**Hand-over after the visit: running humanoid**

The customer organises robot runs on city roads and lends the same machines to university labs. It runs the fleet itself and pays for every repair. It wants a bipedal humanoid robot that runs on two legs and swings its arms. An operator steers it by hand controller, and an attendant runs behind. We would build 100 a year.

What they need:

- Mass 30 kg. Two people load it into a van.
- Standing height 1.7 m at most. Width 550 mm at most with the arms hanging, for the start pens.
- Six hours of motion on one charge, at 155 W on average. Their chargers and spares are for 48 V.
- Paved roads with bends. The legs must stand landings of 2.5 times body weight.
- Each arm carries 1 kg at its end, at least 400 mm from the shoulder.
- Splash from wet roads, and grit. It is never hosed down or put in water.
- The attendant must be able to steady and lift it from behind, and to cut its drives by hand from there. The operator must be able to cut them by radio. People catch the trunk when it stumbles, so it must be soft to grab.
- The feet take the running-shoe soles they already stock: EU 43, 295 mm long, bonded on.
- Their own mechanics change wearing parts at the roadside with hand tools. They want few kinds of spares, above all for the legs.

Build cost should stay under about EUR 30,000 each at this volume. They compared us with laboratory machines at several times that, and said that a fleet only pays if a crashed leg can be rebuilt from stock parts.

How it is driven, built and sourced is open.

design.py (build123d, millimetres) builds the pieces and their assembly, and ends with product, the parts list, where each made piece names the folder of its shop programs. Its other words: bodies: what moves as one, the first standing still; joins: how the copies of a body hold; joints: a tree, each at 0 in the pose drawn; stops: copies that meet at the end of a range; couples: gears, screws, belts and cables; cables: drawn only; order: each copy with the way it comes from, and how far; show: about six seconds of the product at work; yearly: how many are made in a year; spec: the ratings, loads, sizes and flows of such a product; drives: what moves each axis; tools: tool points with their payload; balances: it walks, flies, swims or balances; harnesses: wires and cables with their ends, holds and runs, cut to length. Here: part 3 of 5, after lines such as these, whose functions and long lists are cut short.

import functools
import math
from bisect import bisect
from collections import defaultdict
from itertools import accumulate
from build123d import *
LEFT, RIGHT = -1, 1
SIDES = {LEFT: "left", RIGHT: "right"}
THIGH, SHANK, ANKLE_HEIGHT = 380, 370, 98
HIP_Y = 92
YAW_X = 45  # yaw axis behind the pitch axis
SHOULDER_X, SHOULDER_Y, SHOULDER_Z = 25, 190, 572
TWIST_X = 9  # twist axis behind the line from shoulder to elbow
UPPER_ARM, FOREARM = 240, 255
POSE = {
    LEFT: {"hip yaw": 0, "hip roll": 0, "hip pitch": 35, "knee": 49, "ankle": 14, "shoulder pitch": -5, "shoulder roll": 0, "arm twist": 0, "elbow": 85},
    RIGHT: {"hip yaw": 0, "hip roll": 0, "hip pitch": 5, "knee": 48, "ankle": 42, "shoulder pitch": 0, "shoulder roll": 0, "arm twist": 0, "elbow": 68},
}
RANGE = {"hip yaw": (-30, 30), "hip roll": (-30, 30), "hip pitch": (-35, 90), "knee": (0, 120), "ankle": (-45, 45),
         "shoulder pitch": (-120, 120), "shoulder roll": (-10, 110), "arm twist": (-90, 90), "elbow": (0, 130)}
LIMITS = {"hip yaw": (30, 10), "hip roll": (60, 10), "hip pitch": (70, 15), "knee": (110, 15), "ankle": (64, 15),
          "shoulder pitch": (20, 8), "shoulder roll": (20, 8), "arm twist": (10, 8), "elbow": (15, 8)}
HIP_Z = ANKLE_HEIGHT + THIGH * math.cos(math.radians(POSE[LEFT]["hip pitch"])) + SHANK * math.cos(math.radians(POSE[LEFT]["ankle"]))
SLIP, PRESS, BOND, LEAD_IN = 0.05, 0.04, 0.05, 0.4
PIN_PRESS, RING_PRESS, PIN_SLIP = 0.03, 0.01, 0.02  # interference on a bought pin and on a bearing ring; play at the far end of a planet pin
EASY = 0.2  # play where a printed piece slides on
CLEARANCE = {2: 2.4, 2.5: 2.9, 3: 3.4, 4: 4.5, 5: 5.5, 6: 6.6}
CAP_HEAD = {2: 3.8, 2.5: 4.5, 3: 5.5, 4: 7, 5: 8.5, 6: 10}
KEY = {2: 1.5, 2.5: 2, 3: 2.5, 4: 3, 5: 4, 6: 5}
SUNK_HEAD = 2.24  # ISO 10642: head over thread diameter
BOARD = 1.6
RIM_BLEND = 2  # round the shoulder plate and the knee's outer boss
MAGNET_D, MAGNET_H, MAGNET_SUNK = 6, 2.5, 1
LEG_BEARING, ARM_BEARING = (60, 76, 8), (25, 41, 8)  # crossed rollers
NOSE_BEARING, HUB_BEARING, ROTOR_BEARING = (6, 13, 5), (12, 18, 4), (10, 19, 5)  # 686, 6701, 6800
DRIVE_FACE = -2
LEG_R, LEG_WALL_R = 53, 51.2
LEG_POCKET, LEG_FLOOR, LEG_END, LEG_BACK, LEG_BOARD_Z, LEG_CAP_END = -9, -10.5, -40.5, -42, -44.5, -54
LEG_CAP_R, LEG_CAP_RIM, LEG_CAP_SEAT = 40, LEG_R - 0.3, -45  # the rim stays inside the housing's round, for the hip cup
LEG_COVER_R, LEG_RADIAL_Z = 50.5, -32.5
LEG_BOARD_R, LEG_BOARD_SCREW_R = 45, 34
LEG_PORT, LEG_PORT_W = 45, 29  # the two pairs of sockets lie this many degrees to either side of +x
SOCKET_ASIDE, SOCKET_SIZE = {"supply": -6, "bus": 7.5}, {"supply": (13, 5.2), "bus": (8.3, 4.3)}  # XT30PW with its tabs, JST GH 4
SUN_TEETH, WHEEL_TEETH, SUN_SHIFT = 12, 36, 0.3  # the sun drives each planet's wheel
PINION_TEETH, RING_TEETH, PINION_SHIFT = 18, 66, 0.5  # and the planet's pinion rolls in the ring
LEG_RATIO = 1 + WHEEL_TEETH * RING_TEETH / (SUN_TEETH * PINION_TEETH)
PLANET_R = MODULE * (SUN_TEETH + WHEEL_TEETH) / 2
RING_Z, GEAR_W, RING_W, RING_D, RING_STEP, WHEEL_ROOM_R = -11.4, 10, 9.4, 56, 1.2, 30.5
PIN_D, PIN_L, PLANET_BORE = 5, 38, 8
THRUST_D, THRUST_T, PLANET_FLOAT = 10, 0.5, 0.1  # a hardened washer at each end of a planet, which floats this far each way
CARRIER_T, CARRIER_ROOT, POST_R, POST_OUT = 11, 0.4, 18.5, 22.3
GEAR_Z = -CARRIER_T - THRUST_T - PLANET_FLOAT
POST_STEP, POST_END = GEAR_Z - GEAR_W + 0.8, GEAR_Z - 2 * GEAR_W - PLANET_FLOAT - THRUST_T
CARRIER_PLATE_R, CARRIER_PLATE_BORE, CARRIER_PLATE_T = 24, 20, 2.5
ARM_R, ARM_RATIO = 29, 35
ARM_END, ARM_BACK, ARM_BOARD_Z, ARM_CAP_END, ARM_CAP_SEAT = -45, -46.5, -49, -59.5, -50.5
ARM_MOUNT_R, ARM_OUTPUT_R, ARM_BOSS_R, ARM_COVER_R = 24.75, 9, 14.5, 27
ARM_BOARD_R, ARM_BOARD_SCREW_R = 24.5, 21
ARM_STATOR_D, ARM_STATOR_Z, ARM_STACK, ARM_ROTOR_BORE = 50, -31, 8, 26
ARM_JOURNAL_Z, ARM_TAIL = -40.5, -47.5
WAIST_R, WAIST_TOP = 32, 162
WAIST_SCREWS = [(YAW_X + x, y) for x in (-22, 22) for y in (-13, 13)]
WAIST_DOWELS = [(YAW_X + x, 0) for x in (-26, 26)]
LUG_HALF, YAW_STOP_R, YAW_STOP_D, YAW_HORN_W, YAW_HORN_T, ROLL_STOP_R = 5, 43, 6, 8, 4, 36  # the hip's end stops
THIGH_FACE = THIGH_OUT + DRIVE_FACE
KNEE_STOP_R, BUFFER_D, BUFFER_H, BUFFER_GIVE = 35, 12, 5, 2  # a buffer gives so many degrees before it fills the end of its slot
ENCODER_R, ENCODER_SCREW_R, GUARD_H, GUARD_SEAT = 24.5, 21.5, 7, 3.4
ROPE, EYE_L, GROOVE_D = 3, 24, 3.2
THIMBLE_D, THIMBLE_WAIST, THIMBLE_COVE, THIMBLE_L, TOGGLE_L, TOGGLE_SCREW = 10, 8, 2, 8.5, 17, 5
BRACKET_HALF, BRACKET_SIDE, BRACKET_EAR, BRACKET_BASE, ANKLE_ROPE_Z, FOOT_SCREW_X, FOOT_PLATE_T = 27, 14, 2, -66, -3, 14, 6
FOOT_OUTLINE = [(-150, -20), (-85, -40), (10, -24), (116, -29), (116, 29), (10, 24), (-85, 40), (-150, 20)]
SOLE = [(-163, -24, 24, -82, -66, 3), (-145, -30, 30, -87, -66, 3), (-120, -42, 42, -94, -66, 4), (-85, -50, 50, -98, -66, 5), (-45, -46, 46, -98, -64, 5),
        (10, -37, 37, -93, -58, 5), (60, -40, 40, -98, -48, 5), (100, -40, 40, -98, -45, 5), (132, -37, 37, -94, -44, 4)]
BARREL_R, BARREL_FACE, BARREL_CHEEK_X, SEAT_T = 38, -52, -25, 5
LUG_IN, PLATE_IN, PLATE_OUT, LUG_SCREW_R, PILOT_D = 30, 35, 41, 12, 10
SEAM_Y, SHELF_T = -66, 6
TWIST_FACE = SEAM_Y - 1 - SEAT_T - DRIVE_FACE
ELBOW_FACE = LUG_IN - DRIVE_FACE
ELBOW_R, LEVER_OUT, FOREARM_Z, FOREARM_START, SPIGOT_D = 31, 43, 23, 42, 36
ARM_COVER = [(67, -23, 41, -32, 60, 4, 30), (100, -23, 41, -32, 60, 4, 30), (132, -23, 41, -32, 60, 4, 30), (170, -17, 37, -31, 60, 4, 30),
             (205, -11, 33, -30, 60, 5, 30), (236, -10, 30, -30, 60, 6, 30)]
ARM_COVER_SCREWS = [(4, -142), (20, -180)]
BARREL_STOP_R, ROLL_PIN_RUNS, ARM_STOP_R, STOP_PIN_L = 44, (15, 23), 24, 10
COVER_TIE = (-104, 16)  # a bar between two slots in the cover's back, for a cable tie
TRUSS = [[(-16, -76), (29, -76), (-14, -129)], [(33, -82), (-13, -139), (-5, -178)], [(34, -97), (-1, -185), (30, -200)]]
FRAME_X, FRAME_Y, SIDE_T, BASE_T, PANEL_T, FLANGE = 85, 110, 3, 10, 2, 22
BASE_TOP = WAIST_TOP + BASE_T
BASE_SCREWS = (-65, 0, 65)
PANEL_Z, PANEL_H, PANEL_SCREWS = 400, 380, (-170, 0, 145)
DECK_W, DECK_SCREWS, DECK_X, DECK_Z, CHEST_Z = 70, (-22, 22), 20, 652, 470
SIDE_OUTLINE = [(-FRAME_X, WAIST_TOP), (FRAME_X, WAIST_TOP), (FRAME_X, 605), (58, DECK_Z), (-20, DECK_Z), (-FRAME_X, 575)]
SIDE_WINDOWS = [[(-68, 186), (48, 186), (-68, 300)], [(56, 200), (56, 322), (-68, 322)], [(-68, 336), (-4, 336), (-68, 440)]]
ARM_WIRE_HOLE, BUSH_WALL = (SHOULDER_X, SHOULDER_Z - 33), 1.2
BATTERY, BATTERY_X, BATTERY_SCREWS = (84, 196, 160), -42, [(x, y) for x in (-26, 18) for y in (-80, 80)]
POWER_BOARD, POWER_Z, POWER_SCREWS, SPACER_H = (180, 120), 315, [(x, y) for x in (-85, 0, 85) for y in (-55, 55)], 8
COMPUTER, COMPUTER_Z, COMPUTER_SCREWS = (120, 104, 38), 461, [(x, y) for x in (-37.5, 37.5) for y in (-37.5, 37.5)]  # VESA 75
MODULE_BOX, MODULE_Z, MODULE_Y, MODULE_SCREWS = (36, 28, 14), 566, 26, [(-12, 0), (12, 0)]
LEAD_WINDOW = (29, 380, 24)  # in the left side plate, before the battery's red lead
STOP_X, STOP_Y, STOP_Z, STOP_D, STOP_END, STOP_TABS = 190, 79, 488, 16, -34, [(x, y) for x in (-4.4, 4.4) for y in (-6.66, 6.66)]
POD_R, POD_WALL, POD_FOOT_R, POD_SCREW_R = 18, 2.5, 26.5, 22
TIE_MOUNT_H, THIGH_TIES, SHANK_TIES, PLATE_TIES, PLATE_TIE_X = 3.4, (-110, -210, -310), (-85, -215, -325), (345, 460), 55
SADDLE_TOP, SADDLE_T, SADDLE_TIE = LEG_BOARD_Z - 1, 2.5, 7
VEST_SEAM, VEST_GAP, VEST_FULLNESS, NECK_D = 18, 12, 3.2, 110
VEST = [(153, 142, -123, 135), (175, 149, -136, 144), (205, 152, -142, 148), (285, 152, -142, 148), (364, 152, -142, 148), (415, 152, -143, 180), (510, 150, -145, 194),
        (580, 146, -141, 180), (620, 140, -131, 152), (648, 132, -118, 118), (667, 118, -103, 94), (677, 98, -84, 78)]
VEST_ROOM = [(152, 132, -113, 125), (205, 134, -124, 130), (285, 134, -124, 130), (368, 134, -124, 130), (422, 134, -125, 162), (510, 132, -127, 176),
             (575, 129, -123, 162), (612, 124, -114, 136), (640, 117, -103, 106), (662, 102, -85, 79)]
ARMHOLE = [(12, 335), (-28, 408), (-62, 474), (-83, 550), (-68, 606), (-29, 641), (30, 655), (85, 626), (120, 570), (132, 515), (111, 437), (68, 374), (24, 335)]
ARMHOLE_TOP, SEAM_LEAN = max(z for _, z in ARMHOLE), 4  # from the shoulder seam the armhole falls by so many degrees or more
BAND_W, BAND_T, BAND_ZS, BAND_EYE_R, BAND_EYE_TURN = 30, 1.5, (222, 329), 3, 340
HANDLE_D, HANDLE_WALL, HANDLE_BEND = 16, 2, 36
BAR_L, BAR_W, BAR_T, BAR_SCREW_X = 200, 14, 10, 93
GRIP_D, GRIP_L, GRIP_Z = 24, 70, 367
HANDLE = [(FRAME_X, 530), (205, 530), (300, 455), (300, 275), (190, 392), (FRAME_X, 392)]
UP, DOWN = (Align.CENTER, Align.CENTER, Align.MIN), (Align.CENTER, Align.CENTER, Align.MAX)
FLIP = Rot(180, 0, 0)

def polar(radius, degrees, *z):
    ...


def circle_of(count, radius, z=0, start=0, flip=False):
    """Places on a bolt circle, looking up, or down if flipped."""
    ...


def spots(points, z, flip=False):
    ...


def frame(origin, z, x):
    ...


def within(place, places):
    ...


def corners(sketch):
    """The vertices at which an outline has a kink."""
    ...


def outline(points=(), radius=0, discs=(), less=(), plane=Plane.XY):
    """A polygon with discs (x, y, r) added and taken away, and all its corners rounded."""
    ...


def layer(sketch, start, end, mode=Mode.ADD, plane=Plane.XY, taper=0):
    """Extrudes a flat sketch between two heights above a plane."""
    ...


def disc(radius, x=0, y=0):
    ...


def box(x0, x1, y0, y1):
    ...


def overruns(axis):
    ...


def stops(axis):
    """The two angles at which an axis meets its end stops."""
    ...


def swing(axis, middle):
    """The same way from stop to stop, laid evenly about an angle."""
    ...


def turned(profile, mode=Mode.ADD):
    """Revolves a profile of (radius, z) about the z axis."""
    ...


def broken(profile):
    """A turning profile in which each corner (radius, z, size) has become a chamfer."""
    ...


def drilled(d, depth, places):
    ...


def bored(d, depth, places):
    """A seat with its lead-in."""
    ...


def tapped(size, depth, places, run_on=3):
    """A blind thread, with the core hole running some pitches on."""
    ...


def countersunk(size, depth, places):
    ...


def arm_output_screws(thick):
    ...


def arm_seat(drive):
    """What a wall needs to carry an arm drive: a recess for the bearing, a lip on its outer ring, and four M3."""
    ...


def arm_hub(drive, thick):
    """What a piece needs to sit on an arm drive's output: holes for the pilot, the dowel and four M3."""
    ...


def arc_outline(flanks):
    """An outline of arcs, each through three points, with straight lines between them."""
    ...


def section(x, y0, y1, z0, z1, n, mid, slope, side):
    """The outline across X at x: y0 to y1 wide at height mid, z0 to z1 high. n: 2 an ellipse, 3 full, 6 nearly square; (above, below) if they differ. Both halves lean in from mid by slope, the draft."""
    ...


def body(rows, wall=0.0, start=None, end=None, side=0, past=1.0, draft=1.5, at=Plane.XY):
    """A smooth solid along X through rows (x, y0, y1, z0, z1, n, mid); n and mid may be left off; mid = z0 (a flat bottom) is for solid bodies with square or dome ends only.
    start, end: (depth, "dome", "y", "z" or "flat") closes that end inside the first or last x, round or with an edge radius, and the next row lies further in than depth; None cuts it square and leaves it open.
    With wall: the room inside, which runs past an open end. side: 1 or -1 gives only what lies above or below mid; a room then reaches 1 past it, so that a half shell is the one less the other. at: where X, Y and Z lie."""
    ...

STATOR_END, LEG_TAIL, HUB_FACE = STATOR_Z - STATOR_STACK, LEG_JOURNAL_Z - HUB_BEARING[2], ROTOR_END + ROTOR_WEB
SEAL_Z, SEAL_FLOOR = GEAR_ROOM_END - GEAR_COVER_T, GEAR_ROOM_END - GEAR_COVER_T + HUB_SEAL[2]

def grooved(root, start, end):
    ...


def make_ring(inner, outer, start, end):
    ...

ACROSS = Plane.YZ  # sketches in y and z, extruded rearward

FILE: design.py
def make_sole():
    with BuildPart() as sole:
        add(body(SOLE, start=(12, "z"), end=(24, "z"), draft=0))
        layer(outline(FOOT_OUTLINE, 19), BRACKET_BASE - FOOT_PLATE_T, 0, Mode.SUBTRACT)
        split(bisect_by=Plane.XY.offset(-ANKLE_HEIGHT))
    return sole.part


# ---------------------------------------------------------------- arm; the origin is the shoulder's middle, and the left arm's x points rearward

FORE = Plane((0, 0, 0), x_dir=(0, 0, 1), z_dir=(-1, 0, 0))  # sketches outward and up, extruded forward
PLAN = Plane((0, 0, 0), x_dir=(1, 0, 0), z_dir=(0, -1, 0))  # sketches rearward and outward, extruded down the arm
BARREL_ROOT = FRAME_Y - DRIVE_FACE - SHOULDER_Y
ROLL_CASE = frame((BARREL_CHEEK_X + DRIVE_FACE, 0, 0), (-1, 0, 0), (0, 0, -1))
BRACKET_HUB, BRACKET_R = 9, 17


def twist_frame(rear=1):
    return frame((rear * TWIST_X, TWIST_FACE, 0), (0, 1, 0), (rear, 0, 0))


ELBOW_CASE = frame((0, -UPPER_ARM, ELBOW_FACE), (0, 0, 1), (0, 1, 0))
ELBOW_OUTPUT = frame((0, 0, ELBOW_FACE), (0, 0, 1), (0, 1, 0))


def barrel_stops(z, flip=False):
    """About the shoulder's axis, from the rear."""
    clear = math.degrees(math.asin((LUG_HALF + CAP_HEAD[4] / 2) / BARREL_STOP_R))
    return spots([polar(BARREL_STOP_R, stop + way * clear) for stop, way in zip(stops("shoulder pitch"), (-1, 1))], z, flip)


def roll_pins(side):
    """On the cheek's outer face. The right barrel is the left one upside down."""
    face = FORE.location * Pos(0, 0, SEAT_T - BARREL_CHEEK_X)
    return [face * Rot(0, 0, -side * stop) * Pos(run, -side * way * (BRACKET_R + PIN_D / 2)) for stop, run, way in zip(stops("shoulder roll"), ROLL_PIN_RUNS, (-1, 1))]


def stop_slot(axis, face, width):
    """The slot in which a stop pin runs, laid evenly about the face's x."""
    half = swing(axis, 0)[1] - math.degrees((width - PIN_D) / 2 / ARM_STOP_R)
    with BuildSketch() as slot:
        SlotArc(CenterArc((0, 0), ARM_STOP_R, -half, 2 * half), width)
    layer(slot.sketch, SEAT_T + 0.5 - STOP_PIN_L, 0, Mode.SUBTRACT, Plane(face))


def arm_pins(rear=1):
    """On the upper arm's two seats, in the middle of the twist's and the elbow's way."""
    face = Pos(0, 0, DRIVE_FACE + SEAT_T)
    return [Pos(0, 0, -ARM_STOP_R) * twist_frame(rear) * face, ELBOW_CASE * Rot(0, 0, -rear * sum(RANGE["elbow"]) / 2) * Pos(ARM_STOP_R, 0) * face]


def make_shoulder_barrel():
    """Sits on the pitch drive and carries the roll drive. The arm's harness winds up inside its skirt."""
    with BuildPart() as barrel:
        turned([(0, BARREL_ROOT), (ARM_BOSS_R, BARREL_ROOT), (ARM_BOSS_R, BARREL_FACE - 5), (BARREL_R - 2, BARREL_FACE - 5), (BARREL_R - 2, BARREL_ROOT + 2), (BARREL_R, BARREL_ROOT + 2),
                (BARREL_R, BARREL_FACE), (0, BARREL_FACE)])
        cheek = [(BARREL_FACE - 8, 30), (BARREL_FACE, 30), (BARREL_FACE, 19), (0, 19)]
        cheek = outline(cheek + [(z, -y) for z, y in cheek[::-1]], 3.2, discs=[(0, 0, ARM_R)])
        layer(cheek & outline(box(BARREL_FACE, 40, -40, 40)), -BARREL_CHEEK_X, SEAT_T - BARREL_CHEEK_X, plane=FORE)
        arm_hub(Pos(0, 0, BARREL_ROOT), BARREL_FACE - BARREL_ROOT)
        arm_seat(ROLL_CASE)
        lug = outline(box(0, BARREL_STOP_R + 3.5, -LUG_HALF, LUG_HALF), 3.2, discs=[(0, 0, BARREL_R)]) & outline(box(BARREL_R - 1.5, 60, -9, 9))
        layer(lug, BARREL_ROOT + 2, BARREL_FACE)
        drilled(PIN_D - PIN_PRESS, SEAT_T, roll_pins(LEFT) + roll_pins(RIGHT))
        drilled(15, 5, spots([(26, 0)], BARREL_FACE))  # way of the harness
    return barrel.part


def make_roll_bracket():
    """Takes the roll drive's output round to the shoulder plate"""
    hub = -BARREL_CHEEK_X - DRIVE_FACE
    with BuildPart() as bracket:
        layer(outline(box(0, PLATE_IN, -BRACKET_R, BRACKET_R), discs=[(0, 0, BRACKET_R)]), hub + 4, hub + BRACKET_HUB, plane=FORE)
        layer(disc(ARM_BOSS_R), hub, hub + 4, plane=FORE)
        layer(outline(box(-hub - BRACKET_HUB, 0, -BRACKET_R, BRACKET_R), discs=[(0, 0, BRACKET_R)]), LUG_IN, PLATE_IN)
        arm_hub(ROLL_CASE, BRACKET_HUB)
        countersunk(3, BRACKET_HUB, within(ROLL_CASE, arm_output_screws(BRACKET_HUB)))
        drilled(3, PLATE_IN - LUG_IN, circle_of(6, LUG_SCREW_R, PLATE_IN))
        drilled(PILOT_D - PRESS, PLATE_IN - LUG_IN, spots([(0, 0)], PLATE_IN))
    return bracket.part


PILOT = broken([(0, LUG_IN), (PILOT_D / 2, LUG_IN, LEAD_IN), (PILOT_D / 2, PLATE_OUT - 1, 1), (0, PLATE_OUT - 1)])


def make_pilot():
    with BuildPart() as pilot:
        turned(PILOT)
    return pilot.part


def keyhole(rear=1):
    with BuildSketch() as sketch:
        add(outline(box(rear * TWIST_X - ARM_R, rear * TWIST_X + ARM_R, SEAM_Y, 0), discs=[(0, 0, BARREL_R)]))
        fillet([v for v in corners(sketch.sketch_local) if v.Y > SEAM_Y + 1], 16)
    return sketch.sketch


def make_shoulder_plate(side=LEFT):
    front, back = TWIST_X - ARM_R, TWIST_X + ARM_R
    with BuildPart() as plate:
        layer(keyhole(), PLATE_IN, PLATE_OUT)
        fillet(plate.edges().group_by(Axis.Z)[-1], RIM_BLEND)
        layer(outline(box(front, back, 0, PLATE_IN), discs=[(TWIST_X, 0, ARM_R)]), 44, -SEAM_Y, plane=PLAN)
        layer(outline(box(front + 3, back - 3, SEAM_Y + SHELF_T, 0), 8.5), -ARM_R, PLATE_IN, Mode.SUBTRACT)
        layer(disc(ARM_BOSS_R, TWIST_X), -SEAM_Y, -TWIST_FACE, plane=PLAN)
        arm_hub(twist_frame(), SEAM_Y + SHELF_T - TWIST_FACE)
        drilled(36, 3, spots([(0, 0)], PLATE_OUT))
        drilled(4, 4, spots([polar(31, 270 + way * 42) for way in (-1, 1)], PLATE_OUT))
        stop_slot("arm twist", frame((TWIST_X, SEAM_Y, 0), (0, -1, 0), (0, 0, -1)), 5.4)
        drilled(PILOT_D + SLIP, PLATE_OUT - PLATE_IN, spots([(0, 0)], PLATE_OUT))
        drilled(CLEARANCE[3], PLATE_OUT - PLATE_IN, circle_of(6, LUG_SCREW_R, PLATE_OUT))
        if side == RIGHT:
            mirror(about=Plane.YZ, mode=Mode.REPLACE)
    return plate.part

def make_upper_arm(side=LEFT):
    front, back, top = TWIST_X - ARM_R, TWIST_X + ARM_R, SEAM_Y - 1
    edge = [(front, top), (front, -125), (-9, -188), (-9, -UPPER_ARM), (ARM_R, -UPPER_ARM - 4), (34, -208), (back, -125), (back, top)]
    with BuildPart() as arm:
        with BuildSketch(Plane.XY.offset(LUG_IN)) as blade:
            add(outline(edge, discs=[(0, -UPPER_ARM, ARM_R + 0.5)]))
            fillet([v for v in corners(blade.sketch_local) if v.X < 0 and v.Y < -150], 6.5)
        extrude(amount=PLATE_OUT - LUG_IN)
        layer(outline([(-40, -171), (45, -213), (45, -280), (-40, -280)]), PLATE_IN, PLATE_OUT, Mode.SUBTRACT)  # the elbow lever swings here
        for pocket in TRUSS:
            layer(outline(pocket, 3.2), LUG_IN + 3, PLATE_OUT, Mode.SUBTRACT)
        layer(outline(box(front, back, 0, LUG_IN), discs=[(TWIST_X, 0, ARM_R)]), -top, SEAT_T - top, plane=PLAN)
        arm_seat(twist_frame())
        arm_seat(ELBOW_CASE)
        drilled(PIN_D - PIN_PRESS, SEAT_T, arm_pins())
        countersunk(3, 3, spots(ARM_COVER_SCREWS, LUG_IN + 3))
        if side == RIGHT:
            mirror(about=Plane.YZ, mode=Mode.REPLACE)
    return arm.part


def make_arm_cover(side=LEFT):
    down = Plane((0, 0, 0), x_dir=(0, -1, 0), z_dir=(0, 0, 1))
    with BuildPart() as cover:
        add(body(ARM_COVER, side=-1, draft=0, at=down))
        with BuildPart(mode=Mode.SUBTRACT):
            add(body(ARM_COVER, 1.8, side=-1, draft=0, at=down))
            for x, y in ARM_COVER_SCREWS:
                layer(disc(4, x, y), -40, 40, Mode.SUBTRACT)
        drilled(4, 8, spots(ARM_COVER_SCREWS, LUG_IN))  # heat-set inserts M3
        layer(disc(ARM_R + 0.6, 0, -UPPER_ARM) + outline(box(-40, 50, -UPPER_ARM, 10 - UPPER_ARM)), -40, 40, Mode.SUBTRACT)
        layer(outline(box(-15, 15, -134, -114), 4), -50, -TWIST_X - 20, Mode.SUBTRACT, FORE)  # way of the harness
        for way in (-1, 1):
            layer(Pos(COVER_TIE[1] + 3 * way, COVER_TIE[0]) * outline(box(-1, 1, -2, 2)), -50, -TWIST_X - 20, Mode.SUBTRACT, FORE)
        if side == RIGHT:
            mirror(about=Plane.YZ, mode=Mode.REPLACE)
    return cover.part


def make_elbow_lever():
    """The origin is on the elbow's axis."""
    with BuildPart() as lever:
        layer(outline(box(-15, 15, -FOREARM_START - 10, 0), 4.5, discs=[(0, 0, ELBOW_R)]) & outline(box(-40, 40, -FOREARM_START, 40)), PLATE_IN + 1, LEVER_OUT)
        layer(disc(ARM_BOSS_R), ELBOW_FACE, PLATE_IN + 1)
        layer(disc(LEVER_OUT - FOREARM_Z - 0.5, 0, FOREARM_Z), FOREARM_START - 6, FOREARM_START, plane=PLAN)
        layer(disc(SPIGOT_D / 2 - EASY, 0, FOREARM_Z), FOREARM_START, FOREARM_START + 20, plane=PLAN)
        layer(disc(SPIGOT_D / 2 - 2.5, 0, FOREARM_Z), FOREARM_START, FOREARM_START + 20, Mode.SUBTRACT, PLAN)
        drilled(28, 4, spots([(0, 0)], LEVER_OUT))
        stop_slot("elbow", frame((0, 0, PLATE_IN + 1), (0, 0, -1), (0, 1, 0)), 9)
        arm_hub(ELBOW_OUTPUT, LEVER_OUT - 4 - ELBOW_FACE)
    return lever.part


def make_forearm():
    length, root, tip, wall = FOREARM - FOREARM_START, 22.5, 16, 2
    with BuildPart() as forearm:
        turned([(0, 0), (root - 2.5, 0), (root, 8), (root, 24), (tip, length), (0, length)])
        fillet(forearm.edges().filter_by(GeomType.CIRCLE).group_by(Axis.Z)[-1], 11)
        room = [(0, 0), (SPIGOT_D / 2, 0), (SPIGOT_D / 2, 22), (root - wall, 26), (tip - wall, length - 10), (6, length - 3), (2.5, length - 3), (2.5, length), (0, length)]
        revolve(outline(room, plane=Plane.XZ), Axis.Z, mode=Mode.SUBTRACT)
    return forearm.part


# ---------------------------------------------------------------- torso frame

CLINCH_HOLE, STANDOFF_HOLE = 5.4, 4.2
PANEL = frame((FRAME_X, 0, PANEL_Z), (-1, 0, 0), (0, -1, 0))
POD, POD_SCREWS = frame((FRAME_X, STOP_Y, STOP_Z), (1, 0, 0), (0, 1, 0)), [polar(POD_SCREW_R, 120 * k) for k in range(3)]
DECKS = [frame((DECK_X, 0, DECK_Z), (0, 0, -1), (0, 1, 0)), frame((-FRAME_X, 0, CHEST_Z), (1, 0, 0), (0, 1, 0))]
DECK_HOLES = [(way * 78, 0, 42) for way in (-1, 1)]  # under the vest, clear of its neck
PANEL_HOLES = [*((x, y + POWER_Z - PANEL_Z, STANDOFF_HOLE) for x, y in POWER_SCREWS),
               *((x, y + COMPUTER_Z - PANEL_Z, CLEARANCE[4]) for x, y in COMPUTER_SCREWS),
               *((x + way * MODULE_Y, MODULE_Z - PANEL_Z, CLEARANCE[3]) for x, _ in MODULE_SCREWS for way in (-1, 1)),
               *((x, z - PANEL_Z, CLEARANCE[4 if x else 6]) for _, z in (HANDLE[0], HANDLE[-1]) for x in (-BAR_SCREW_X, 0, BAR_SCREW_X)),
               *((x, z - PANEL_Z, d) for x, z, d in ((-42, POWER_Z, 70), (42, POWER_Z, 70), (76, 435, 44), (76, STOP_Z, 44), (-STOP_Y, STOP_Z, 2 * (POD_R + EASY)))),
               *((-x - STOP_Y, y + STOP_Z - PANEL_Z, CLEARANCE[3]) for x, y in POD_SCREWS),
               (0, COMPUTER_Z - PANEL_Z, 70)]


def flange_screws(along, out):
    """On both flanges of a channel, looking out; out counts from the flange's outer face."""
    return [frame((way * (FRAME_Y + out), y, FLANGE - 9), (way, 0, 0), (0, 1, 0)) for way in (-1, 1) for y in along]


def base_screws(out):
    return [frame((x, side * (FRAME_Y + out), WAIST_TOP + BASE_T / 2), (0, side, 0), (1, 0, 0)) for side in SIDES for x in BASE_SCREWS]


def frame_screws(out):
    return [*base_screws(out), *within(PANEL, flange_screws(PANEL_SCREWS, out)), *(place for deck in DECKS for place in within(deck, flange_screws(DECK_SCREWS, out)))]


def shoulder_case(side):
    return frame((SHOULDER_X, side * (FRAME_Y - DRIVE_FACE), SHOULDER_Z), (0, side, 0), (0, 0, -1))


def torso_base_outline():
    with BuildSketch() as sketch:
        add(outline(box(-FRAME_X, FRAME_X, -FRAME_Y, FRAME_Y), 5))
        for window in (box(-75, 2, -68, 68), box(14, 75, 34, 94), box(14, 75, -94, -34), box(-56, -36, 76, 100), box(-56, -36, -100, -76)):
            add(outline(window, 8), mode=Mode.SUBTRACT)
        add(outline(box(YAW_X - 14, YAW_X + 14, -24, 24), 10), mode=Mode.SUBTRACT)  # way of the leg harnesses
    return sketch.sketch


def make_torso_base():
    with BuildPart() as base:
        layer(torso_base_outline(), WAIST_TOP, BASE_TOP)
        drilled(CLEARANCE[6], BASE_T, spots(WAIST_SCREWS, BASE_TOP))
        drilled(PIN_D + SLIP, BASE_T, spots(WAIST_DOWELS, BASE_TOP))
        drilled(CLEARANCE[5], BASE_T, within(Pos(BATTERY_X, 0), spots(BATTERY_SCREWS, BASE_TOP)))
        tapped(4, 9, base_screws(0))
    return base.part


def side_plate_screws(side):
    """The shoulder drive's four screws, on the plate's outer face."""
    return within(Pos(SHOULDER_X, SHOULDER_Z), circle_of(4, ARM_MOUNT_R, SIDE_T if side == LEFT else 0, 45, flip=side == RIGHT))


def side_plate_stops():
    return within(Pos(SHOULDER_X, SHOULDER_Z), barrel_stops(SIDE_T))


def wire_slot(grow):
    """Wide enough for a JST XH plug of four poles."""
    return outline(box(-8 - grow, 8 + grow, -4 - grow, 4 + grow), 3 + grow)


def make_cable_bush():
    with BuildPart() as bush:
        layer(wire_slot(BUSH_WALL) - wire_slot(0), 0, SIDE_T)
        fillet([edge for face in bush.faces().filter_by(Axis.Z) for edge in face.inner_wires()[0].edges()], 0.8)
    return bush.part


def side_plate_outline(side):
    holes = [(p.position.X, p.position.Z, CLEARANCE[4] / 2) for p in frame_screws(0) if p.position.Y > 0]
    holes += [(SHOULDER_X, SHOULDER_Z, ARM_BEARING[1] / 2 - 1.5)] + [LEAD_WINDOW] * (side == LEFT)
    with BuildSketch() as sketch:
        add(outline(SIDE_OUTLINE, 6))
        for cut in (outline(discs=holes), Pos(*ARM_WIRE_HOLE) * wire_slot(BUSH_WALL + EASY), *(outline(window, 8) for window in SIDE_WINDOWS)):
            add(cut, mode=Mode.SUBTRACT)
    return sketch.sketch


def make_side_plate(side=LEFT):
    with BuildPart() as plate:
        layer(side_plate_outline(side), 0, SIDE_T)
        bored(ARM_BEARING[1] + SLIP, -DRIVE_FACE, spots([(SHOULDER_X, SHOULDER_Z)], 0 if side == LEFT else SIDE_T, flip=side == LEFT))
        countersunk(3, SIDE_T, side_plate_screws(side))
        drilled(4, SIDE_T, side_plate_stops())
    return plate.part


def make_power_board():
    with BuildPart() as board:
        Box(*POWER_BOARD, BOARD, align=UP)
        drilled(3.2, BOARD, spots(POWER_SCREWS, BOARD))
    return board.part


def make_channel(length, screws, holes):
    """A sheet between the side plates, with a flange bent up at each."""
    with BuildPart() as channel:
        for inset, mode in ((0, Mode.ADD), (PANEL_T, Mode.SUBTRACT)):
            with BuildSketch(Plane.XZ) as profile:
                add(outline(box(inset - FRAME_Y, FRAME_Y - inset, inset, FLANGE)))
                fillet(profile.vertices().group_by(Axis.Y)[0], 2 * PANEL_T - inset)
            extrude(amount=length / 2, both=True, mode=mode)
        drilled(CLINCH_HOLE, PANEL_T, flange_screws(screws, 0))  # self-clinching nuts M4
        for x, y, d in holes:
            drilled(d, PANEL_T, spots([(x, y)], PANEL_T))
    return channel.part


def make_back_panel():
    return make_channel(PANEL_H, PANEL_SCREWS, PANEL_HOLES)


def handle_bar_outline():
    return outline(box(-BAR_L / 2, BAR_L / 2, -BAR_W / 2, BAR_W / 2), 3)


def make_handle_bar():
    """Takes the handle's pull across the back panel to its flanges."""
    with BuildPart() as bar:
        layer(handle_bar_outline(), 0, BAR_T)
        drilled(CLEARANCE[6], BAR_T, [Pos(0, 0, BAR_T)])
        drilled(4, BAR_T, circle_of(2, BAR_SCREW_X, BAR_T))
    return bar.part


def make_deck():
    return make_channel(DECK_W, DECK_SCREWS, DECK_HOLES)


def make_unit(size, screws, thread, sockets):
    """A bought box that stands on z = 0, with threads underneath and sockets (place, width, height) sunk into it."""
    with BuildPart() as unit:
        Box(*size, align=UP)
        fillet(unit.edges().filter_by(Axis.Z), min(size) / 8)
        drilled(thread, 2.5 * thread, spots(screws, 0, flip=True))
        for place, width, height in sockets:
            with Locations(place):
                Box(width, height, 4, align=DOWN, mode=Mode.SUBTRACT)
    return unit.part


BATTERY_SOCKET = frame((BATTERY[0] / 2 - 12, -78, BATTERY[2]), (0, 0, 1), (0, -1, 0))
MODULE_SOCKET = frame((0, 0, MODULE_BOX[2]), (0, 0, 1), (1, 0, 0))
COMPUTER_SOCKETS = {name: frame((x, way * COMPUTER[1] / 2, 24), (0, way, 0), (1, 0, 0)) for name, x, way in (("supply", 18, -1), ("can", -18, -1), ("imu", -MODULE_Y, 1), ("radio", MODULE_Y, 1))}


def make_battery():
    with BuildPart() as battery:
        switch, charging = spots([(-12, -30), (-12, 30)], 0, flip=True)  # reached from below, through the base's window
        add(make_unit(BATTERY, BATTERY_SCREWS, 5, [(BATTERY_SOCKET, 16, 8.7), (switch, 21, 15), (charging, 10.6, 5.6)]))  # XT60, rocker, XT30
        with Locations(switch * Pos(0, 0, -4)):
            Box(16, 10, 3, align=UP)
        with Locations(*within(BATTERY_SOCKET, circle_of(2, 3.6))):
            Cylinder(2.2, 4, align=DOWN)
    return battery.part


def make_computer():
    with BuildPart() as computer:
        add(make_unit(COMPUTER, COMPUTER_SCREWS, 4, [(place, 15.5, 6.5) for place in COMPUTER_SOCKETS.values()]))
        with Locations((0, 0, COMPUTER[2])):
            with GridLocations(8, 0, 13, 1):
                Box(5, COMPUTER[1], 7, align=DOWN, mode=Mode.SUBTRACT)  # cooling fins
    return computer.part


def make_stop_pod():
    """Its mouth passes the back panel, and so pilots the pod and guards the wires."""
    top, bore, hole = STOP_X - FRAME_X, POD_R - POD_WALL, (STOP_D + EASY) / 2
    with BuildPart() as pod:
        turned(broken([(bore, -PANEL_T, 0.8), (POD_R, -PANEL_T, LEAD_IN), (POD_R, 0), (POD_FOOT_R, 0), (POD_FOOT_R, 9), (POD_R, 24), (POD_R, top, 1.5), (hole, top),
                       (hole, top - POD_WALL), (bore, top - POD_WALL, 2)]))
        drilled(4, 8, spots(POD_SCREWS, 0, flip=True))  # heat-set inserts M3
    return pod.part


def make_stop_body():
    with BuildPart() as stop:
        Cylinder(10, 5, align=UP)
        fillet(stop.edges().group_by(Axis.Z)[-1], 1.2)
        Cylinder(STOP_D / 2, 9.5, align=DOWN)
        drilled(13.42, 5, [Pos(0, 0, 5)])
    return stop.part


def make_stop_head():
    with BuildPart() as head:
        layer(disc(15), 13, 27)
        fillet(head.edges().group_by(Axis.Z)[-1], 7)
        fillet(head.edges().group_by(Axis.Z)[0], 1.5)
        layer(disc(6.56), 4.2, 13)
        with BuildSketch(Plane.XY.offset(27)):  # arrows that show the way to turn
            for angle in (0, 120, 240):
                SlotArc(CenterArc((0, 0), 5.7, angle, 60), 1.05)
                with Locations(Location(polar(5.7, angle, 0), (0, 0, angle + 30))):
                    RegularPolygon(2.1, 3)
        extrude(amount=-0.7, mode=Mode.SUBTRACT)
    return head.part


def make_stop_nut():
    with BuildPart() as nut:
        layer(outline(discs=[(0, 0, 10)], less=[(0, 0, STOP_D / 2), *((*polar(10, 30 * k), 1) for k in range(12))]), -6, -2)
    return nut.part


def make_stop_contacts():
    with BuildPart() as contacts:
        layer(outline(box(-10, 10, -10, 10), 2), -15.5, -9.5)
        for x, y in STOP_TABS:
            layer(outline(box(x - 4.25, x + 4.25, -8.9, 8.9)), STOP_END + 6, -15.5)
            layer(outline(box(x - 1.4, x + 1.4, y - 0.25, y + 0.25)), STOP_END, STOP_END + 6)
    return contacts.part


# ---------------------------------------------------------------- vest, bands and handle

UPRIGHT = Plane((0, 0, 0), x_dir=(0, 0, 1), z_dir=(1, 0, 0))
FRONT, BACK = -1, 1


def vest_row(row, seam=VEST_SEAM):
    height, half, front, back = row
    return height, -half, half, front, back, VEST_FULLNESS, seam


@functools.cache
def vest_body(half):
    return body([vest_row(row) for row in VEST], side=half, at=UPRIGHT)


@functools.cache
def vest_room(half):
    return body([vest_row(row, VEST_SEAM - half) for row in VEST_ROOM], side=half, at=UPRIGHT)


def vest_cuts():
    """Armholes with the slits below them, and the neck."""
    with BuildPart() as cuts:
        with BuildSketch(Plane.XZ):
            with BuildLine():
                Spline(*ARMHOLE)
                Polyline(ARMHOLE[-1], (VEST_SEAM + VEST_GAP / 2, 100), (VEST_SEAM - VEST_GAP / 2, 100), ARMHOLE[0])
            make_face()
            add(Pos(VEST_SEAM, ARMHOLE_TOP) * outline([(0, 0), polar(40, -SEAM_LEAN), (0, 10), polar(40, 180 + SEAM_LEAN)]), mode=Mode.SUBTRACT)
        extrude(amount=200, both=True)
        layer(disc(NECK_D / 2, VEST_SEAM), 600, 730)
    return cuts.part


def vest_openings(half):
    """The back also has holes for the handle and the stop button."""
    with BuildPart() as openings:
        add(vest_cuts())
        if half == BACK:
            for _, z in (HANDLE[0], HANDLE[-1]):
                layer(disc(HANDLE_D / 2 - 0.25, 0, z), 140, 215, plane=ACROSS)
            layer(disc(POD_R + 1, STOP_Y, STOP_Z), 120, 215, plane=ACROSS)
    return openings.part


def make_vest(half):
    with BuildPart() as panel:
        add(vest_body(half))
        add(vest_room(half), mode=Mode.SUBTRACT)
        add(vest_openings(half), mode=Mode.SUBTRACT)
    return panel.part


@functools.cache
def band_corners():
    """A polygon of tangents round the vest's waist, counter-clockwise from the back: each corner with the radius that rounds it."""
    waist = section(*vest_row(VEST[3]), math.tan(math.radians(1.5)), 0)
    points = [(p.Z, p.Y) for p in (waist @ (k / 400) for k in range(400))]
    angles = [quarter + a for quarter in (0, 90, 180, 270) for a in (0, 10, 32, 58, 80)]
    reach = [max(x * polar(1, a)[0] + y * polar(1, a)[1] for x, y in points) for a in angles]
    turns = [math.radians((b - a) % 360) for a, b in zip(angles, angles[1:] + angles[:1])]
    tips = [Vector(polar(p, a)) + Vector(polar((q - p * math.cos(t)) / math.sin(t), a + 90)) for a, t, p, q in zip(angles, turns, reach, reach[1:] + reach[:1])]
    room = [min((tip - tips[k - 1]).length, (tip - tips[(k + 1) % len(tips)]).length) / 2 - BAND_T for k, tip in enumerate(tips)]
    return [(tip, math.floor(r / math.tan(t / 2)), a, math.degrees(t)) for tip, r, a, t in zip(tips, room, angles, turns)]


def band_outline(grow):
    arcs = []
    for tip, radius, start, turn in band_corners():
        centre = tip - Vector(polar(radius / math.cos(math.radians(turn / 2)), start + turn / 2))
        arcs.append([centre + Vector(polar(radius + grow, start + turn * share)) for share in (0, 0.5, 1)])
    return arc_outline(arcs)


def make_band():
    with BuildPart() as band:
        layer(band_outline(BAND_T) - band_outline(0), 0, BAND_W)
        layer(outline(box(0, 200, -0.5, 0.5)), 0, BAND_W, Mode.SUBTRACT)  # its ends meet in the buckle
    return band.part


BUCKLE_STRAP = 30  # width of the strap
BUCKLE_W = 36  # width
BUCKLE_H = 8  # thickness
BUCKLE_L = 55  # length, closed
BUCKLE_SOCKET = 35  # length of the socket
BUCKLE_SLOT = 3.8  # length of a strap slot
BUCKLE_BAR = 3.6  # width of a strap bar
BUCKLE_WALL = 1.4  # wall over the prongs
BUCKLE_RING = 6.5  # length of the socket's closed mouth


def make_buckle_socket():
    deep = BUCKLE_SOCKET - 1.6 * BUCKLE_BAR - BUCKLE_SLOT  # the pocket for the prongs
    with BuildPart() as socket:
        with BuildSketch():
            with Locations((-BUCKLE_SOCKET / 2, 0)):
                RectangleRounded(BUCKLE_SOCKET, BUCKLE_W, 0.1 * BUCKLE_W)
            for side in (-1, 1):  # bays where fingers reach the prongs
                with Locations((-BUCKLE_RING - 0.45 * (deep - BUCKLE_RING), side * BUCKLE_W * 0.62)):
                    Ellipse(0.42 * (deep - BUCKLE_RING), 0.27 * BUCKLE_W, mode=Mode.SUBTRACT)
        extrude(amount=BUCKLE_H)
        with BuildSketch(Plane.XZ):  # side view: thinner towards the strap
            Polygon((0, 0), (0, BUCKLE_H), (-deep * 0.7, BUCKLE_H), (-BUCKLE_SOCKET, 0.72 * BUCKLE_H), (-BUCKLE_SOCKET, 0.28 * BUCKLE_H), (-deep * 0.7, 0), align=None)
        extrude(amount=BUCKLE_W, both=True, mode=Mode.INTERSECT)
        fillet(socket.faces().sort_by(Axis.Z)[-1].edges() + socket.faces().sort_by(Axis.Z)[0].edges(), 0.06 * BUCKLE_H)
        with Locations((-deep / 2, 0, BUCKLE_H / 2)):
            Box(deep, 0.84 * BUCKLE_W, BUCKLE_H - 2 * BUCKLE_WALL, mode=Mode.SUBTRACT)
        with Locations((-BUCKLE_RING - 0.43 * (deep - BUCKLE_RING), 0, BUCKLE_H / 2)):  # the windows at the sides
            Box(0.86 * (deep - BUCKLE_RING), BUCKLE_W + 1, BUCKLE_H - 2 * BUCKLE_WALL, mode=Mode.SUBTRACT)
        with Locations((-BUCKLE_SOCKET + BUCKLE_BAR + BUCKLE_SLOT / 2, 0)):
            Box(BUCKLE_SLOT, BUCKLE_STRAP + 1, 3 * BUCKLE_H, mode=Mode.SUBTRACT)
    return socket.part


def make_buckle_plug():
    tip, base = BUCKLE_SOCKET - 1.6 * BUCKLE_BAR - BUCKLE_SLOT - 1, BUCKLE_L - BUCKLE_SOCKET
    arm, thick = 0.42 * BUCKLE_W - 0.2, 0.09 * BUCKLE_W
    with BuildPart() as plug:
        with BuildSketch(Plane.XY.offset(BUCKLE_WALL + 0.2)):
            for side in (-1, 1):  # prongs, each with a shoulder behind the socket's mouth
                with BuildLine():
                    Polyline((1, side * (arm - thick)), (1, side * arm), (-BUCKLE_RING - 0.2, side * arm), (-BUCKLE_RING - 0.2, side * BUCKLE_W / 2))
                    Spline((-BUCKLE_RING - 0.2, side * BUCKLE_W / 2), (-0.5 * (BUCKLE_RING + tip), side * 0.47 * BUCKLE_W), (-tip, side * 0.24 * BUCKLE_W))
                    Polyline((-tip, side * 0.24 * BUCKLE_W), (-tip, side * 0.17 * BUCKLE_W), (-0.5 * (BUCKLE_RING + tip), side * (arm - thick)), (1, side * (arm - thick)))
                make_face()
            with Locations((1 - tip * 0.42, 0)):
                Rectangle(tip * 0.84, 0.12 * BUCKLE_W)  # the guide between them
        extrude(amount=BUCKLE_H - 2 * BUCKLE_WALL - 0.4)
        with BuildSketch(Plane.XZ):  # side view of the half that stays outside
            Polygon((0.1, 0), (0.1, BUCKLE_H), (0.2 * base, BUCKLE_H), (base, 0.7 * BUCKLE_H), (base, 0.3 * BUCKLE_H), (0.2 * base, 0), align=None)
        extrude(amount=BUCKLE_W / 2, both=True)
        fillet(plug.edges().group_by(Axis.X)[-1].filter_by(Axis.Z), 0.1 * BUCKLE_W)
        with Locations(*[(base - BUCKLE_BAR - BUCKLE_SLOT / 2 - k * (BUCKLE_BAR + BUCKLE_SLOT), 0) for k in (0, 1)]):
            Box(BUCKLE_SLOT, BUCKLE_STRAP + 1, 3 * BUCKLE_H, mode=Mode.SUBTRACT)
    return plug.part


def make_band_eye():
    """The loop of webbing round the socket's bar"""
    with BuildPart() as eye:
        revolve(outline(box(BAND_EYE_R, BAND_EYE_R + BAND_T, 0, BAND_W), plane=Plane.XZ), Axis.Z, BAND_EYE_TURN)
    return eye.part


TAIL = [(0, 15), (0, -15), (9, -15), (27, -46), (51, -28), (12, 15)]


def make_band_tail():
    with BuildPart() as tail:
        layer(outline(TAIL, 1), 0, BAND_T)
    return tail.part


def make_handle():
    with BuildPart() as handle:
        with BuildLine(Plane.XZ) as path:
            FilletPolyline(*HANDLE, radius=HANDLE_BEND)
        with BuildSketch(Plane(path.line @ 0, z_dir=path.line % 0)):
            Circle(HANDLE_D / 2)
            Circle(HANDLE_D / 2 - HANDLE_WALL, mode=Mode.SUBTRACT)
        sweep()
    return handle.part


def make_grip():
    with BuildPart() as grip:
        turned(broken([(HANDLE_D / 2, 0), (GRIP_D / 2, 0, 2), (GRIP_D / 2, GRIP_L, 2), (HANDLE_D / 2, GRIP_L)]))
    return grip.part


# ---------------------------------------------------------------- standard parts


def make_tie_mount():
    """The cable lies along y on the bridge, and the tie passes under it."""
    with BuildPart() as mount:
        layer(outline(box(-6.25, 6.25, -6.25, 6.25), 1), 0, 1)
        layer(outline(box(-2, 2, -3.5, 3.5)), 1, TIE_MOUNT_H)
        layer(outline(box(-2, 2, -1.7, 1.7)), 1, TIE_MOUNT_H - 1, Mode.SUBTRACT)
    return mount.part


def make_screw(kind, size, length):
    """ISO 4762 (cap), ISO 7380 (button) or ISO 10642 (countersunk), with the shank toward -z."""
    r = size / 2
    head = {"cap": [(r, 0), (CAP_HEAD[size] / 2, 0), (CAP_HEAD[size] / 2, size), (0, size)],
            "button": [(r, 0), (1.9 * r, 0), (1.8 * r, 0.45 * r), (0.9 * r, 1.1 * r), (0, 1.1 * r)],
            "countersunk": [(r, r - SUNK_HEAD * r), (SUNK_HEAD * r, 0), (0, 0)]}[kind]
    with BuildPart() as screw:
        turned([(0, -length), (r, -length), *head])
        with BuildSketch(Plane.XY.offset(head[-1][1])):
            RegularPolygon(KEY[size] / 2 * (1 if kind == "cap" else 0.8), 6, major_radius=False)
        extrude(amount=-0.45 * size, mode=Mode.SUBTRACT)
    return screw.part


def make_pin(d, length):
    with BuildPart() as pin:
        turned(broken([(0, 0), (d / 2, 0, d / 10), (d / 2, length, d / 10), (0, length)]))
    return pin.part


def make_bearing_ring(sizes, outer):
    bore, outside, width = sizes
    split = bore / 2 + 0.16 * (outside - bore)
    return make_ring(split + 0.2, outside / 2, 0, width) if outer else make_ring(bore / 2, split, 0, width)


def make_crossed_ring(sizes, circle, outer):
    """A ring of a crossed roller bearing: the outer is split and has the track, the inner carries the rollers as a ridge."""
    (bore, outside, width), p, h = sizes, circle / 2, 3 * 0.707
    middle, edge = width / 2, width * 0.05
    with BuildPart() as ring:
        if outer:
            turned(broken([(p + 0.25, 0), (outside / 2, 0, edge), (outside / 2, width, edge), (p + 0.25, width), (p + 0.25, middle + h), (p + 0.25 + h, middle), (p + 0.25, middle - h)]))
            grooved(outside / 2 - 0.4, middle - 0.16, middle + 0.16)
        else:
            turned(broken([(bore / 2, 0, edge), (p - 0.25, 0), (p - 0.25, middle - h), (p, middle - h), (p + h, middle), (p, middle + h), (p - 0.25, middle + h), (p - 0.25, width), (bore / 2, width, edge)]))
    return ring.part


def make_stepped(bore, *steps):
    """A bush of (diameter, from, to) steps."""
    with BuildPart() as bush:
        for d, start, end in steps:
            turned(box(bore / 2, d / 2, start, end))
    return bush.part


# ---------------------------------------------------------------- where each copy goes, what it moves with, and in which order

PLACES, BODIES = defaultdict(list), defaultdict(list, trunk=[])
JOINS, JOINTS, STOPS, COUPLES, DRIVES, ROPES, TAILS, ORDER, CASES, BOARDS, TIES = [], [], [], [], [], [], [], [], {}, {}, {}
HIP = Pos(0, 0, HIP_Z)
ABOVE, BELOW = (0, 0, 1), (0, 0, -1)


def point(place, *at):
    return [round(v, 4) for v in (place * Pos(*at)).position]


def way_of(place, way=ABOVE):
    return [round(v, 6) for v in ((place * Pos(*way)).position - place.position).normalized()]


def outward(side):
    return frame((0, 0, 0), (0, side, 0), (-side, 0, 0))


class Bench:
    """A group that is built aside, step by step."""

    def __init__(self, name):
        self.name, self.steps = name, []

    def step(self, copies, base=Pos(), way=None, travel=60):
        self.steps.append({"put": copies, **({"from": way_of(base, way), "travel": travel} if way else {})})

    def fit(self, piece, body, base, way=None, at=(Pos(),), join=None, travel=60):
        copies = [put(piece, body, base * place) for place in at]
        JOINS.extend([copy, *join] for copy in copies if join)
        self.step(copies, base, way, travel)
        return copies[0] if len(copies) == 1 else copies

    def screws(self, piece, body, base, places, join=None, travel=30):
        sets = defaultdict(list)
        for place in within(base, places):
            sets[tuple(v + 0.0 for v in way_of(place))].append(place)
        for way, alike in sets.items():
            self.fit(piece, body, Pos(), way, alike, join, travel)

    def bearing(self, piece, place, way, outer, inner):
        """outer, inner: the body of each ring, the copy that it is joined to, if any, and how, if not by a press."""
        rings = [put(f"{piece} {ring} ring", seat[0], place) for ring, seat in (("outer", outer), ("inner", inner))]
        JOINS.extend([ring, *seat[1:], "press"][:3] for ring, seat in zip(rings, (outer, inner)) if seat[1])
        self.step(rings, place, way)

    def take(self, group, base=Pos(), way=None, travel=80):
        ORDER.append({"group": group.name, "steps": group.steps})
        self.step(["@" + group.name], base, way, travel)


def put(piece, body, place):
    PLACES[piece].append(place)
    BODIES[body].append(copy := f"{piece}-{len(PLACES[piece])}")
    return copy


def hinge(name, on, moves, place, axis, **more):
    JOINTS.append({"name": name, "type": "hinge", "on": on, "moves": moves, "at": point(place), "axis": list(axis), **more})
    return JOINTS[-1]


def axis_of(side, name, on, moves, place, axis):
    return hinge(f"{SIDES[side]} {name}", on, moves, place, axis, range=[end - POSE[side][name] for end in RANGE[name]])


def rate(joint, motor, rated, peak, rpm, ratio, efficiency):
    """The motor's torques and speed at the joint, up to the driver's limits."""
    torque, speed = LIMITS[joint.split(maxsplit=1)[1]]
    DRIVES.append({"joint": joint, "by": motor, "rated": round(rated * ratio * efficiency, 1), "peak": round(min(peak * ratio * efficiency, torque), 1),
                   "speed": round(min(6 * rpm / ratio, math.degrees(speed))), "brake": False})

def leg_drive(name, joint, case, output, rope=1):
    fixed, moving, spinning, bench = joint["on"], joint["moves"], f"{name} rotor", Bench(f"{name} drive")
    housing, front = bench.fit("Leg drive housing", fixed, case), Bench(f"{name} drive output")
    carrier = front.fit("Planet carrier", moving, output)
    front.fit("Planet pin", moving, output, BELOW, circle_of(3, PLANET_R, POST_END - CARRIER_PLATE_T), (carrier, "press"))
    front.bearing("Bearing 686", output * Pos(0, 0, -CARRIER_T), BELOW, (moving, carrier), (spinning, None))
    front.bearing("Leg output bearing", case * Pos(0, 0, -LEG_BEARING[2]), ABOVE, (fixed, housing, "glue"), (moving, carrier, "glue"))
    timed = 180 / WHEEL_TEETH
    ring = bench.fit("Ring gear", fixed, output * Pos(0, 0, RING_Z) * Rot(0, 0, timed * PINION_TEETH / RING_TEETH), BELOW, join=(housing, "press"))
    bench.take(front, case, ABOVE)
    bench.fit("Thrust washer", moving, output, BELOW, circle_of(3, PLANET_R, -CARRIER_T - THRUST_T))
    for k, pin in enumerate(within(output, circle_of(3, PLANET_R, GEAR_Z)), 1):
        planet = Bench(rolling := f"{name} planet {k}")
        pinion = planet.fit("Planet pinion", rolling, pin * Rot(0, 0, timed))
        wheel = planet.fit("Planet wheel", rolling, pin * Rot(0, 0, timed), BELOW, join=(pinion, "glue"), travel=15)
        for z, way in ((0, ABOVE), (-GEAR_W, BELOW)):
            planet.fit("Needle cage", rolling, pin * Pos(0, 0, z), way, travel=15)
        bench.take(planet, pin, BELOW, 40)
        hinge(rolling, moving, rolling, pin * Pos(0, 0, -GEAR_W), joint["axis"])
        COUPLES.append({"follows": rolling, "drive": joint["name"], "ratio": -RING_TEETH / PINION_TEETH, "between": [pinion, ring], "planet": True})
    bench.fit("Thrust washer", moving, output, BELOW, circle_of(3, PLANET_R, POST_END))
    bench.fit("Carrier plate", moving, output * Pos(0, 0, POST_END), BELOW)
    bench.screws("Countersunk screw M3x8", moving, output, circle_of(3, POST_R, POST_END - CARRIER_PLATE_T, 60, flip=True))
    stator, windings = put("Leg motor stator", fixed, case), put("Leg motor windings", fixed, case)
    JOINS.append([stator, housing, "glue"])
    bench.step([stator, windings], case, BELOW)
    lid = Bench(f"{name} gear cover")  # gears and needles are greased before it goes on
    cover = lid.fit("Gear cover", fixed, case)
    lid.fit("Hub seal", fixed, case * Pos(0, 0, SEAL_Z), BELOW, join=(cover, "press"), travel=15)
    bench.take(lid, case, BELOW)
    JOINS.append([cover, housing, "press"])
    # Rotor and back plate are pressed together aside, with retaining compound and an anvil behind each ring, and slide into the drive as one
    rotor, back = Bench(spinning), Bench(f"{name} drive back")
    hub = rotor.fit("Rotor hub", spinning, output)
    sun = rotor.fit("Sun shaft", spinning, output, ABOVE, join=(hub, "press"))
    magnets = rotor.fit("Leg motor rotor", spinning, output, ABOVE, join=(hub, "glue"))
    rotor.fit("Sensor magnet", spinning, case * Pos(0, 0, LEG_TAIL + MAGNET_SUNK), BELOW, join=(hub, "glue"))
    plate = back.fit("Leg drive back plate", fixed, case)
    back.bearing("Bearing 6701", case * Pos(0, 0, LEG_TAIL), ABOVE, (fixed, plate), (spinning, hub))
    back.take(rotor, case, ABOVE)
    bench.take(back, case, BELOW)
    hinge(spinning, fixed, spinning, case * Pos(0, 0, POST_STEP), joint["axis"])
    COUPLES.append({"follows": spinning, "drive": joint["name"], "ratio": LEG_RATIO, "between": [sun, wheel], "planet": True})
    board = bench.fit("Leg driver board", fixed, case * Pos(0, 0, LEG_BOARD_Z) * FLIP, ABOVE)
    bench.screws("Cap screw M2.5x6", fixed, case, circle_of(3, LEG_BOARD_SCREW_R, LEG_BOARD_Z - BOARD, flip=True))
    bench.fit("Leg drive cap", fixed, case, BELOW)
    bench.screws("Cap screw M2.5x10", fixed, case, circle_of(4, LEG_COVER_R, LEG_CAP_SEAT, flip=True))
    rate(name, [stator, magnets], 2.5, 7.3, 1500, LEG_RATIO * rope, 0.96 if rope == 1 else 0.93)
    CASES[name] = {"place": case, "board": board, "windings": windings, "housing": housing}
    return bench


def arm_drive(joint, case, output, sense=1):
    """sense is -1 where the housing rides on the link that moves."""
    name, (fixed, moving) = joint["name"], (joint["on"], joint["moves"])[::sense]
    spinning, bench = f"{name} rotor", Bench(f"{name} drive")
    housing = bench.fit("Arm drive housing", fixed, case)
    bench.bearing("Arm output bearing", case * Pos(0, 0, -ARM_BEARING[2]), ABOVE, (fixed, housing, "glue"), (moving, None))
    flange = bench.fit("Arm drive flange", moving, output, BELOW, join=(BODIES[moving][-1], "glue"))
    bench.fit("Dowel 3x10", moving, output * Pos(ARM_OUTPUT_R, 0, -6), ABOVE, join=(flange, "press"))
    ring, carrier, sun = put("Gear set ring", fixed, case), put("Gear set carrier", moving, output), put("Gear set sun", spinning, case)
    bench.step([ring, carrier, sun], case, BELOW)
    stator, windings = put("Arm motor stator", fixed, case), put("Arm motor windings", fixed, case)
    JOINS.extend([[ring, housing, "press"], [carrier, flange, "press"], [stator, housing, "glue"]])
    bench.step([stator, windings], case, BELOW)
    shaft = bench.fit("Arm rotor shaft", spinning, case, BELOW, join=(sun, "press"))
    magnets = bench.fit("Arm motor rotor", spinning, case, BELOW, join=(shaft, "glue"))
    bench.fit("Sensor magnet", spinning, case * Pos(0, 0, ARM_TAIL + MAGNET_SUNK), BELOW, join=(shaft, "glue"))
    bench.bearing("Bearing 6800", case * Pos(0, 0, ARM_JOURNAL_Z - ROTOR_BEARING[2]), BELOW, (fixed, None), (spinning, shaft))
    bench.fit("Arm drive back plate", fixed, case, BELOW, join=(BODIES[fixed][-1], "press"))
    board = bench.fit("Arm driver board", fixed, case * Pos(0, 0, ARM_BOARD_Z) * FLIP, ABOVE)
    bench.screws("Cap screw M2.5x6", fixed, case, circle_of(2, ARM_BOARD_SCREW_R, ARM_BOARD_Z - BOARD, 90, flip=True))
    bench.fit("Arm drive cap", fixed, case, BELOW)
    bench.screws("Cap screw M2x10", fixed, case, circle_of(3, ARM_COVER_R, ARM_CAP_SEAT, 60, flip=True))
    hinge(spinning, fixed, spinning, case * Pos(0, 0, ARM_STATOR_Z), joint["axis"])
    COUPLES.append({"follows": spinning, "drive": name, "ratio": sense * ARM_RATIO, "between": [sun, carrier], "unit": True})
    rate(name, [stator, magnets], 0.25, 0.7, 5000, ARM_RATIO, 0.9)
    CASES[name] = {"place": case, "board": board, "windings": windings, "housing": housing}
    return bench


def encoder(bench, name, body, face):
    """The board that reads the magnet in an axle's end, under its guard."""
    BOARDS[name] = bench.fit("Joint encoder board", body, face, ABOVE)
    bench.fit("Encoder guard", body, face * Pos(0, 0, BOARD), ABOVE)
    bench.screws("Cap screw M2.5x10", body, face, circle_of(2, ENCODER_SCREW_R, BOARD + GUARD_SEAT))


def tie_mounts(bench, name, body, copy, face, places):
    mounts = [bench.fit("Tie mount", body, face * Pos(0, y), ABOVE, join=(copy, "glue"), travel=15) for y in places]
    TIES[name] = {f"tie {k}": {"tie": mount, "at": point(face, 0, y, TIE_MOUNT_H + 2), "along": way_of(face, (0, y, 0))} for k, (mount, y) in enumerate(zip(mounts, places), 1)}


def saddle_ties(copy, place, way):
    """The ties of both cables that leave a pair of sockets."""
    lifts = {"supply": 3.2, "bus": 1.8}
    return {kind: {"tie": copy, "at": point(place, SADDLE_TIE, math.copysign(SADDLE_TIE, way * aside), SADDLE_TOP - lifts[kind]), "along": way_of(place, (1, 0, 0))}
            for kind, aside in SOCKET_ASIDE.items()}


def cable_saddles(bench, name, body, copy, case, ways=(-1, 1), radius=LEG_R):
    for way in ways:
        place = case * Rot(0, 0, way * LEG_PORT) * Pos(radius, 0)
        TIES[name, way] = saddle_ties(bench.fit("Cable saddle", body, place, (1, 0, 0), join=(copy, "glue"), travel=15), place, way)


def end_stops(joint, moving, *fixed):
    """fixed: what is met at the low end and, if it is another copy, at the high end."""
    for end, way, overrun, other in zip(joint["range"], (-1, 1), overruns(joint["name"]), (fixed[0], fixed[-1])):
        STOPS.append({"joint": joint["name"], "at": end + way * (overrun - BUFFER_GIVE * ("buffer" in other)), "between": [moving, other]})


def last(piece):
    return f"{piece}-{len(PLACES[piece])}"


def leg_frames(side):
    hip, pose = HIP * Pos(0, side * HIP_Y), POSE[side]
    thigh = hip * outward(side) * Rot(0, 0, side * pose["hip pitch"])
    shank = thigh * Pos(0, -THIGH) * Rot(0, 0, -side * pose["knee"])
    return hip, thigh, shank, shank * Pos(0, -SHANK) * Rot(0, 0, side * pose["ankle"])


def rope_eye(body, thimble, throat):
    """A rope's way from the throat of its splice to the crown of a thimble. Its tail goes on round, and back into the throat."""
    radius, along = (THIMBLE_WAIST + ROPE) / 2, thimble.position - Vector(throat[1])
    plane, spread = frame(thimble.position, thimble.z_axis.direction, along), math.degrees(math.asin(radius / along.length))
    eye = [[body, point(plane, *polar(radius, angle)), way_of(plane, polar(1, angle + 90))] for angle in (-90 - spread, -50, 0, 50, 90 + spread)]
    TAILS.append({"d": ROPE, "finish": "black plastic", "through": [*eye[2:], backward(throat)]})
    return eye[:3]


def backward(stop):
    return [*stop[:2], [-v for v in stop[2]]]


def drum_frame(side, out):
    return leg_frames(side)[1] * frame((0, 0, out * THIGH_FACE), (0, 0, -out), (-out, 0, 0))
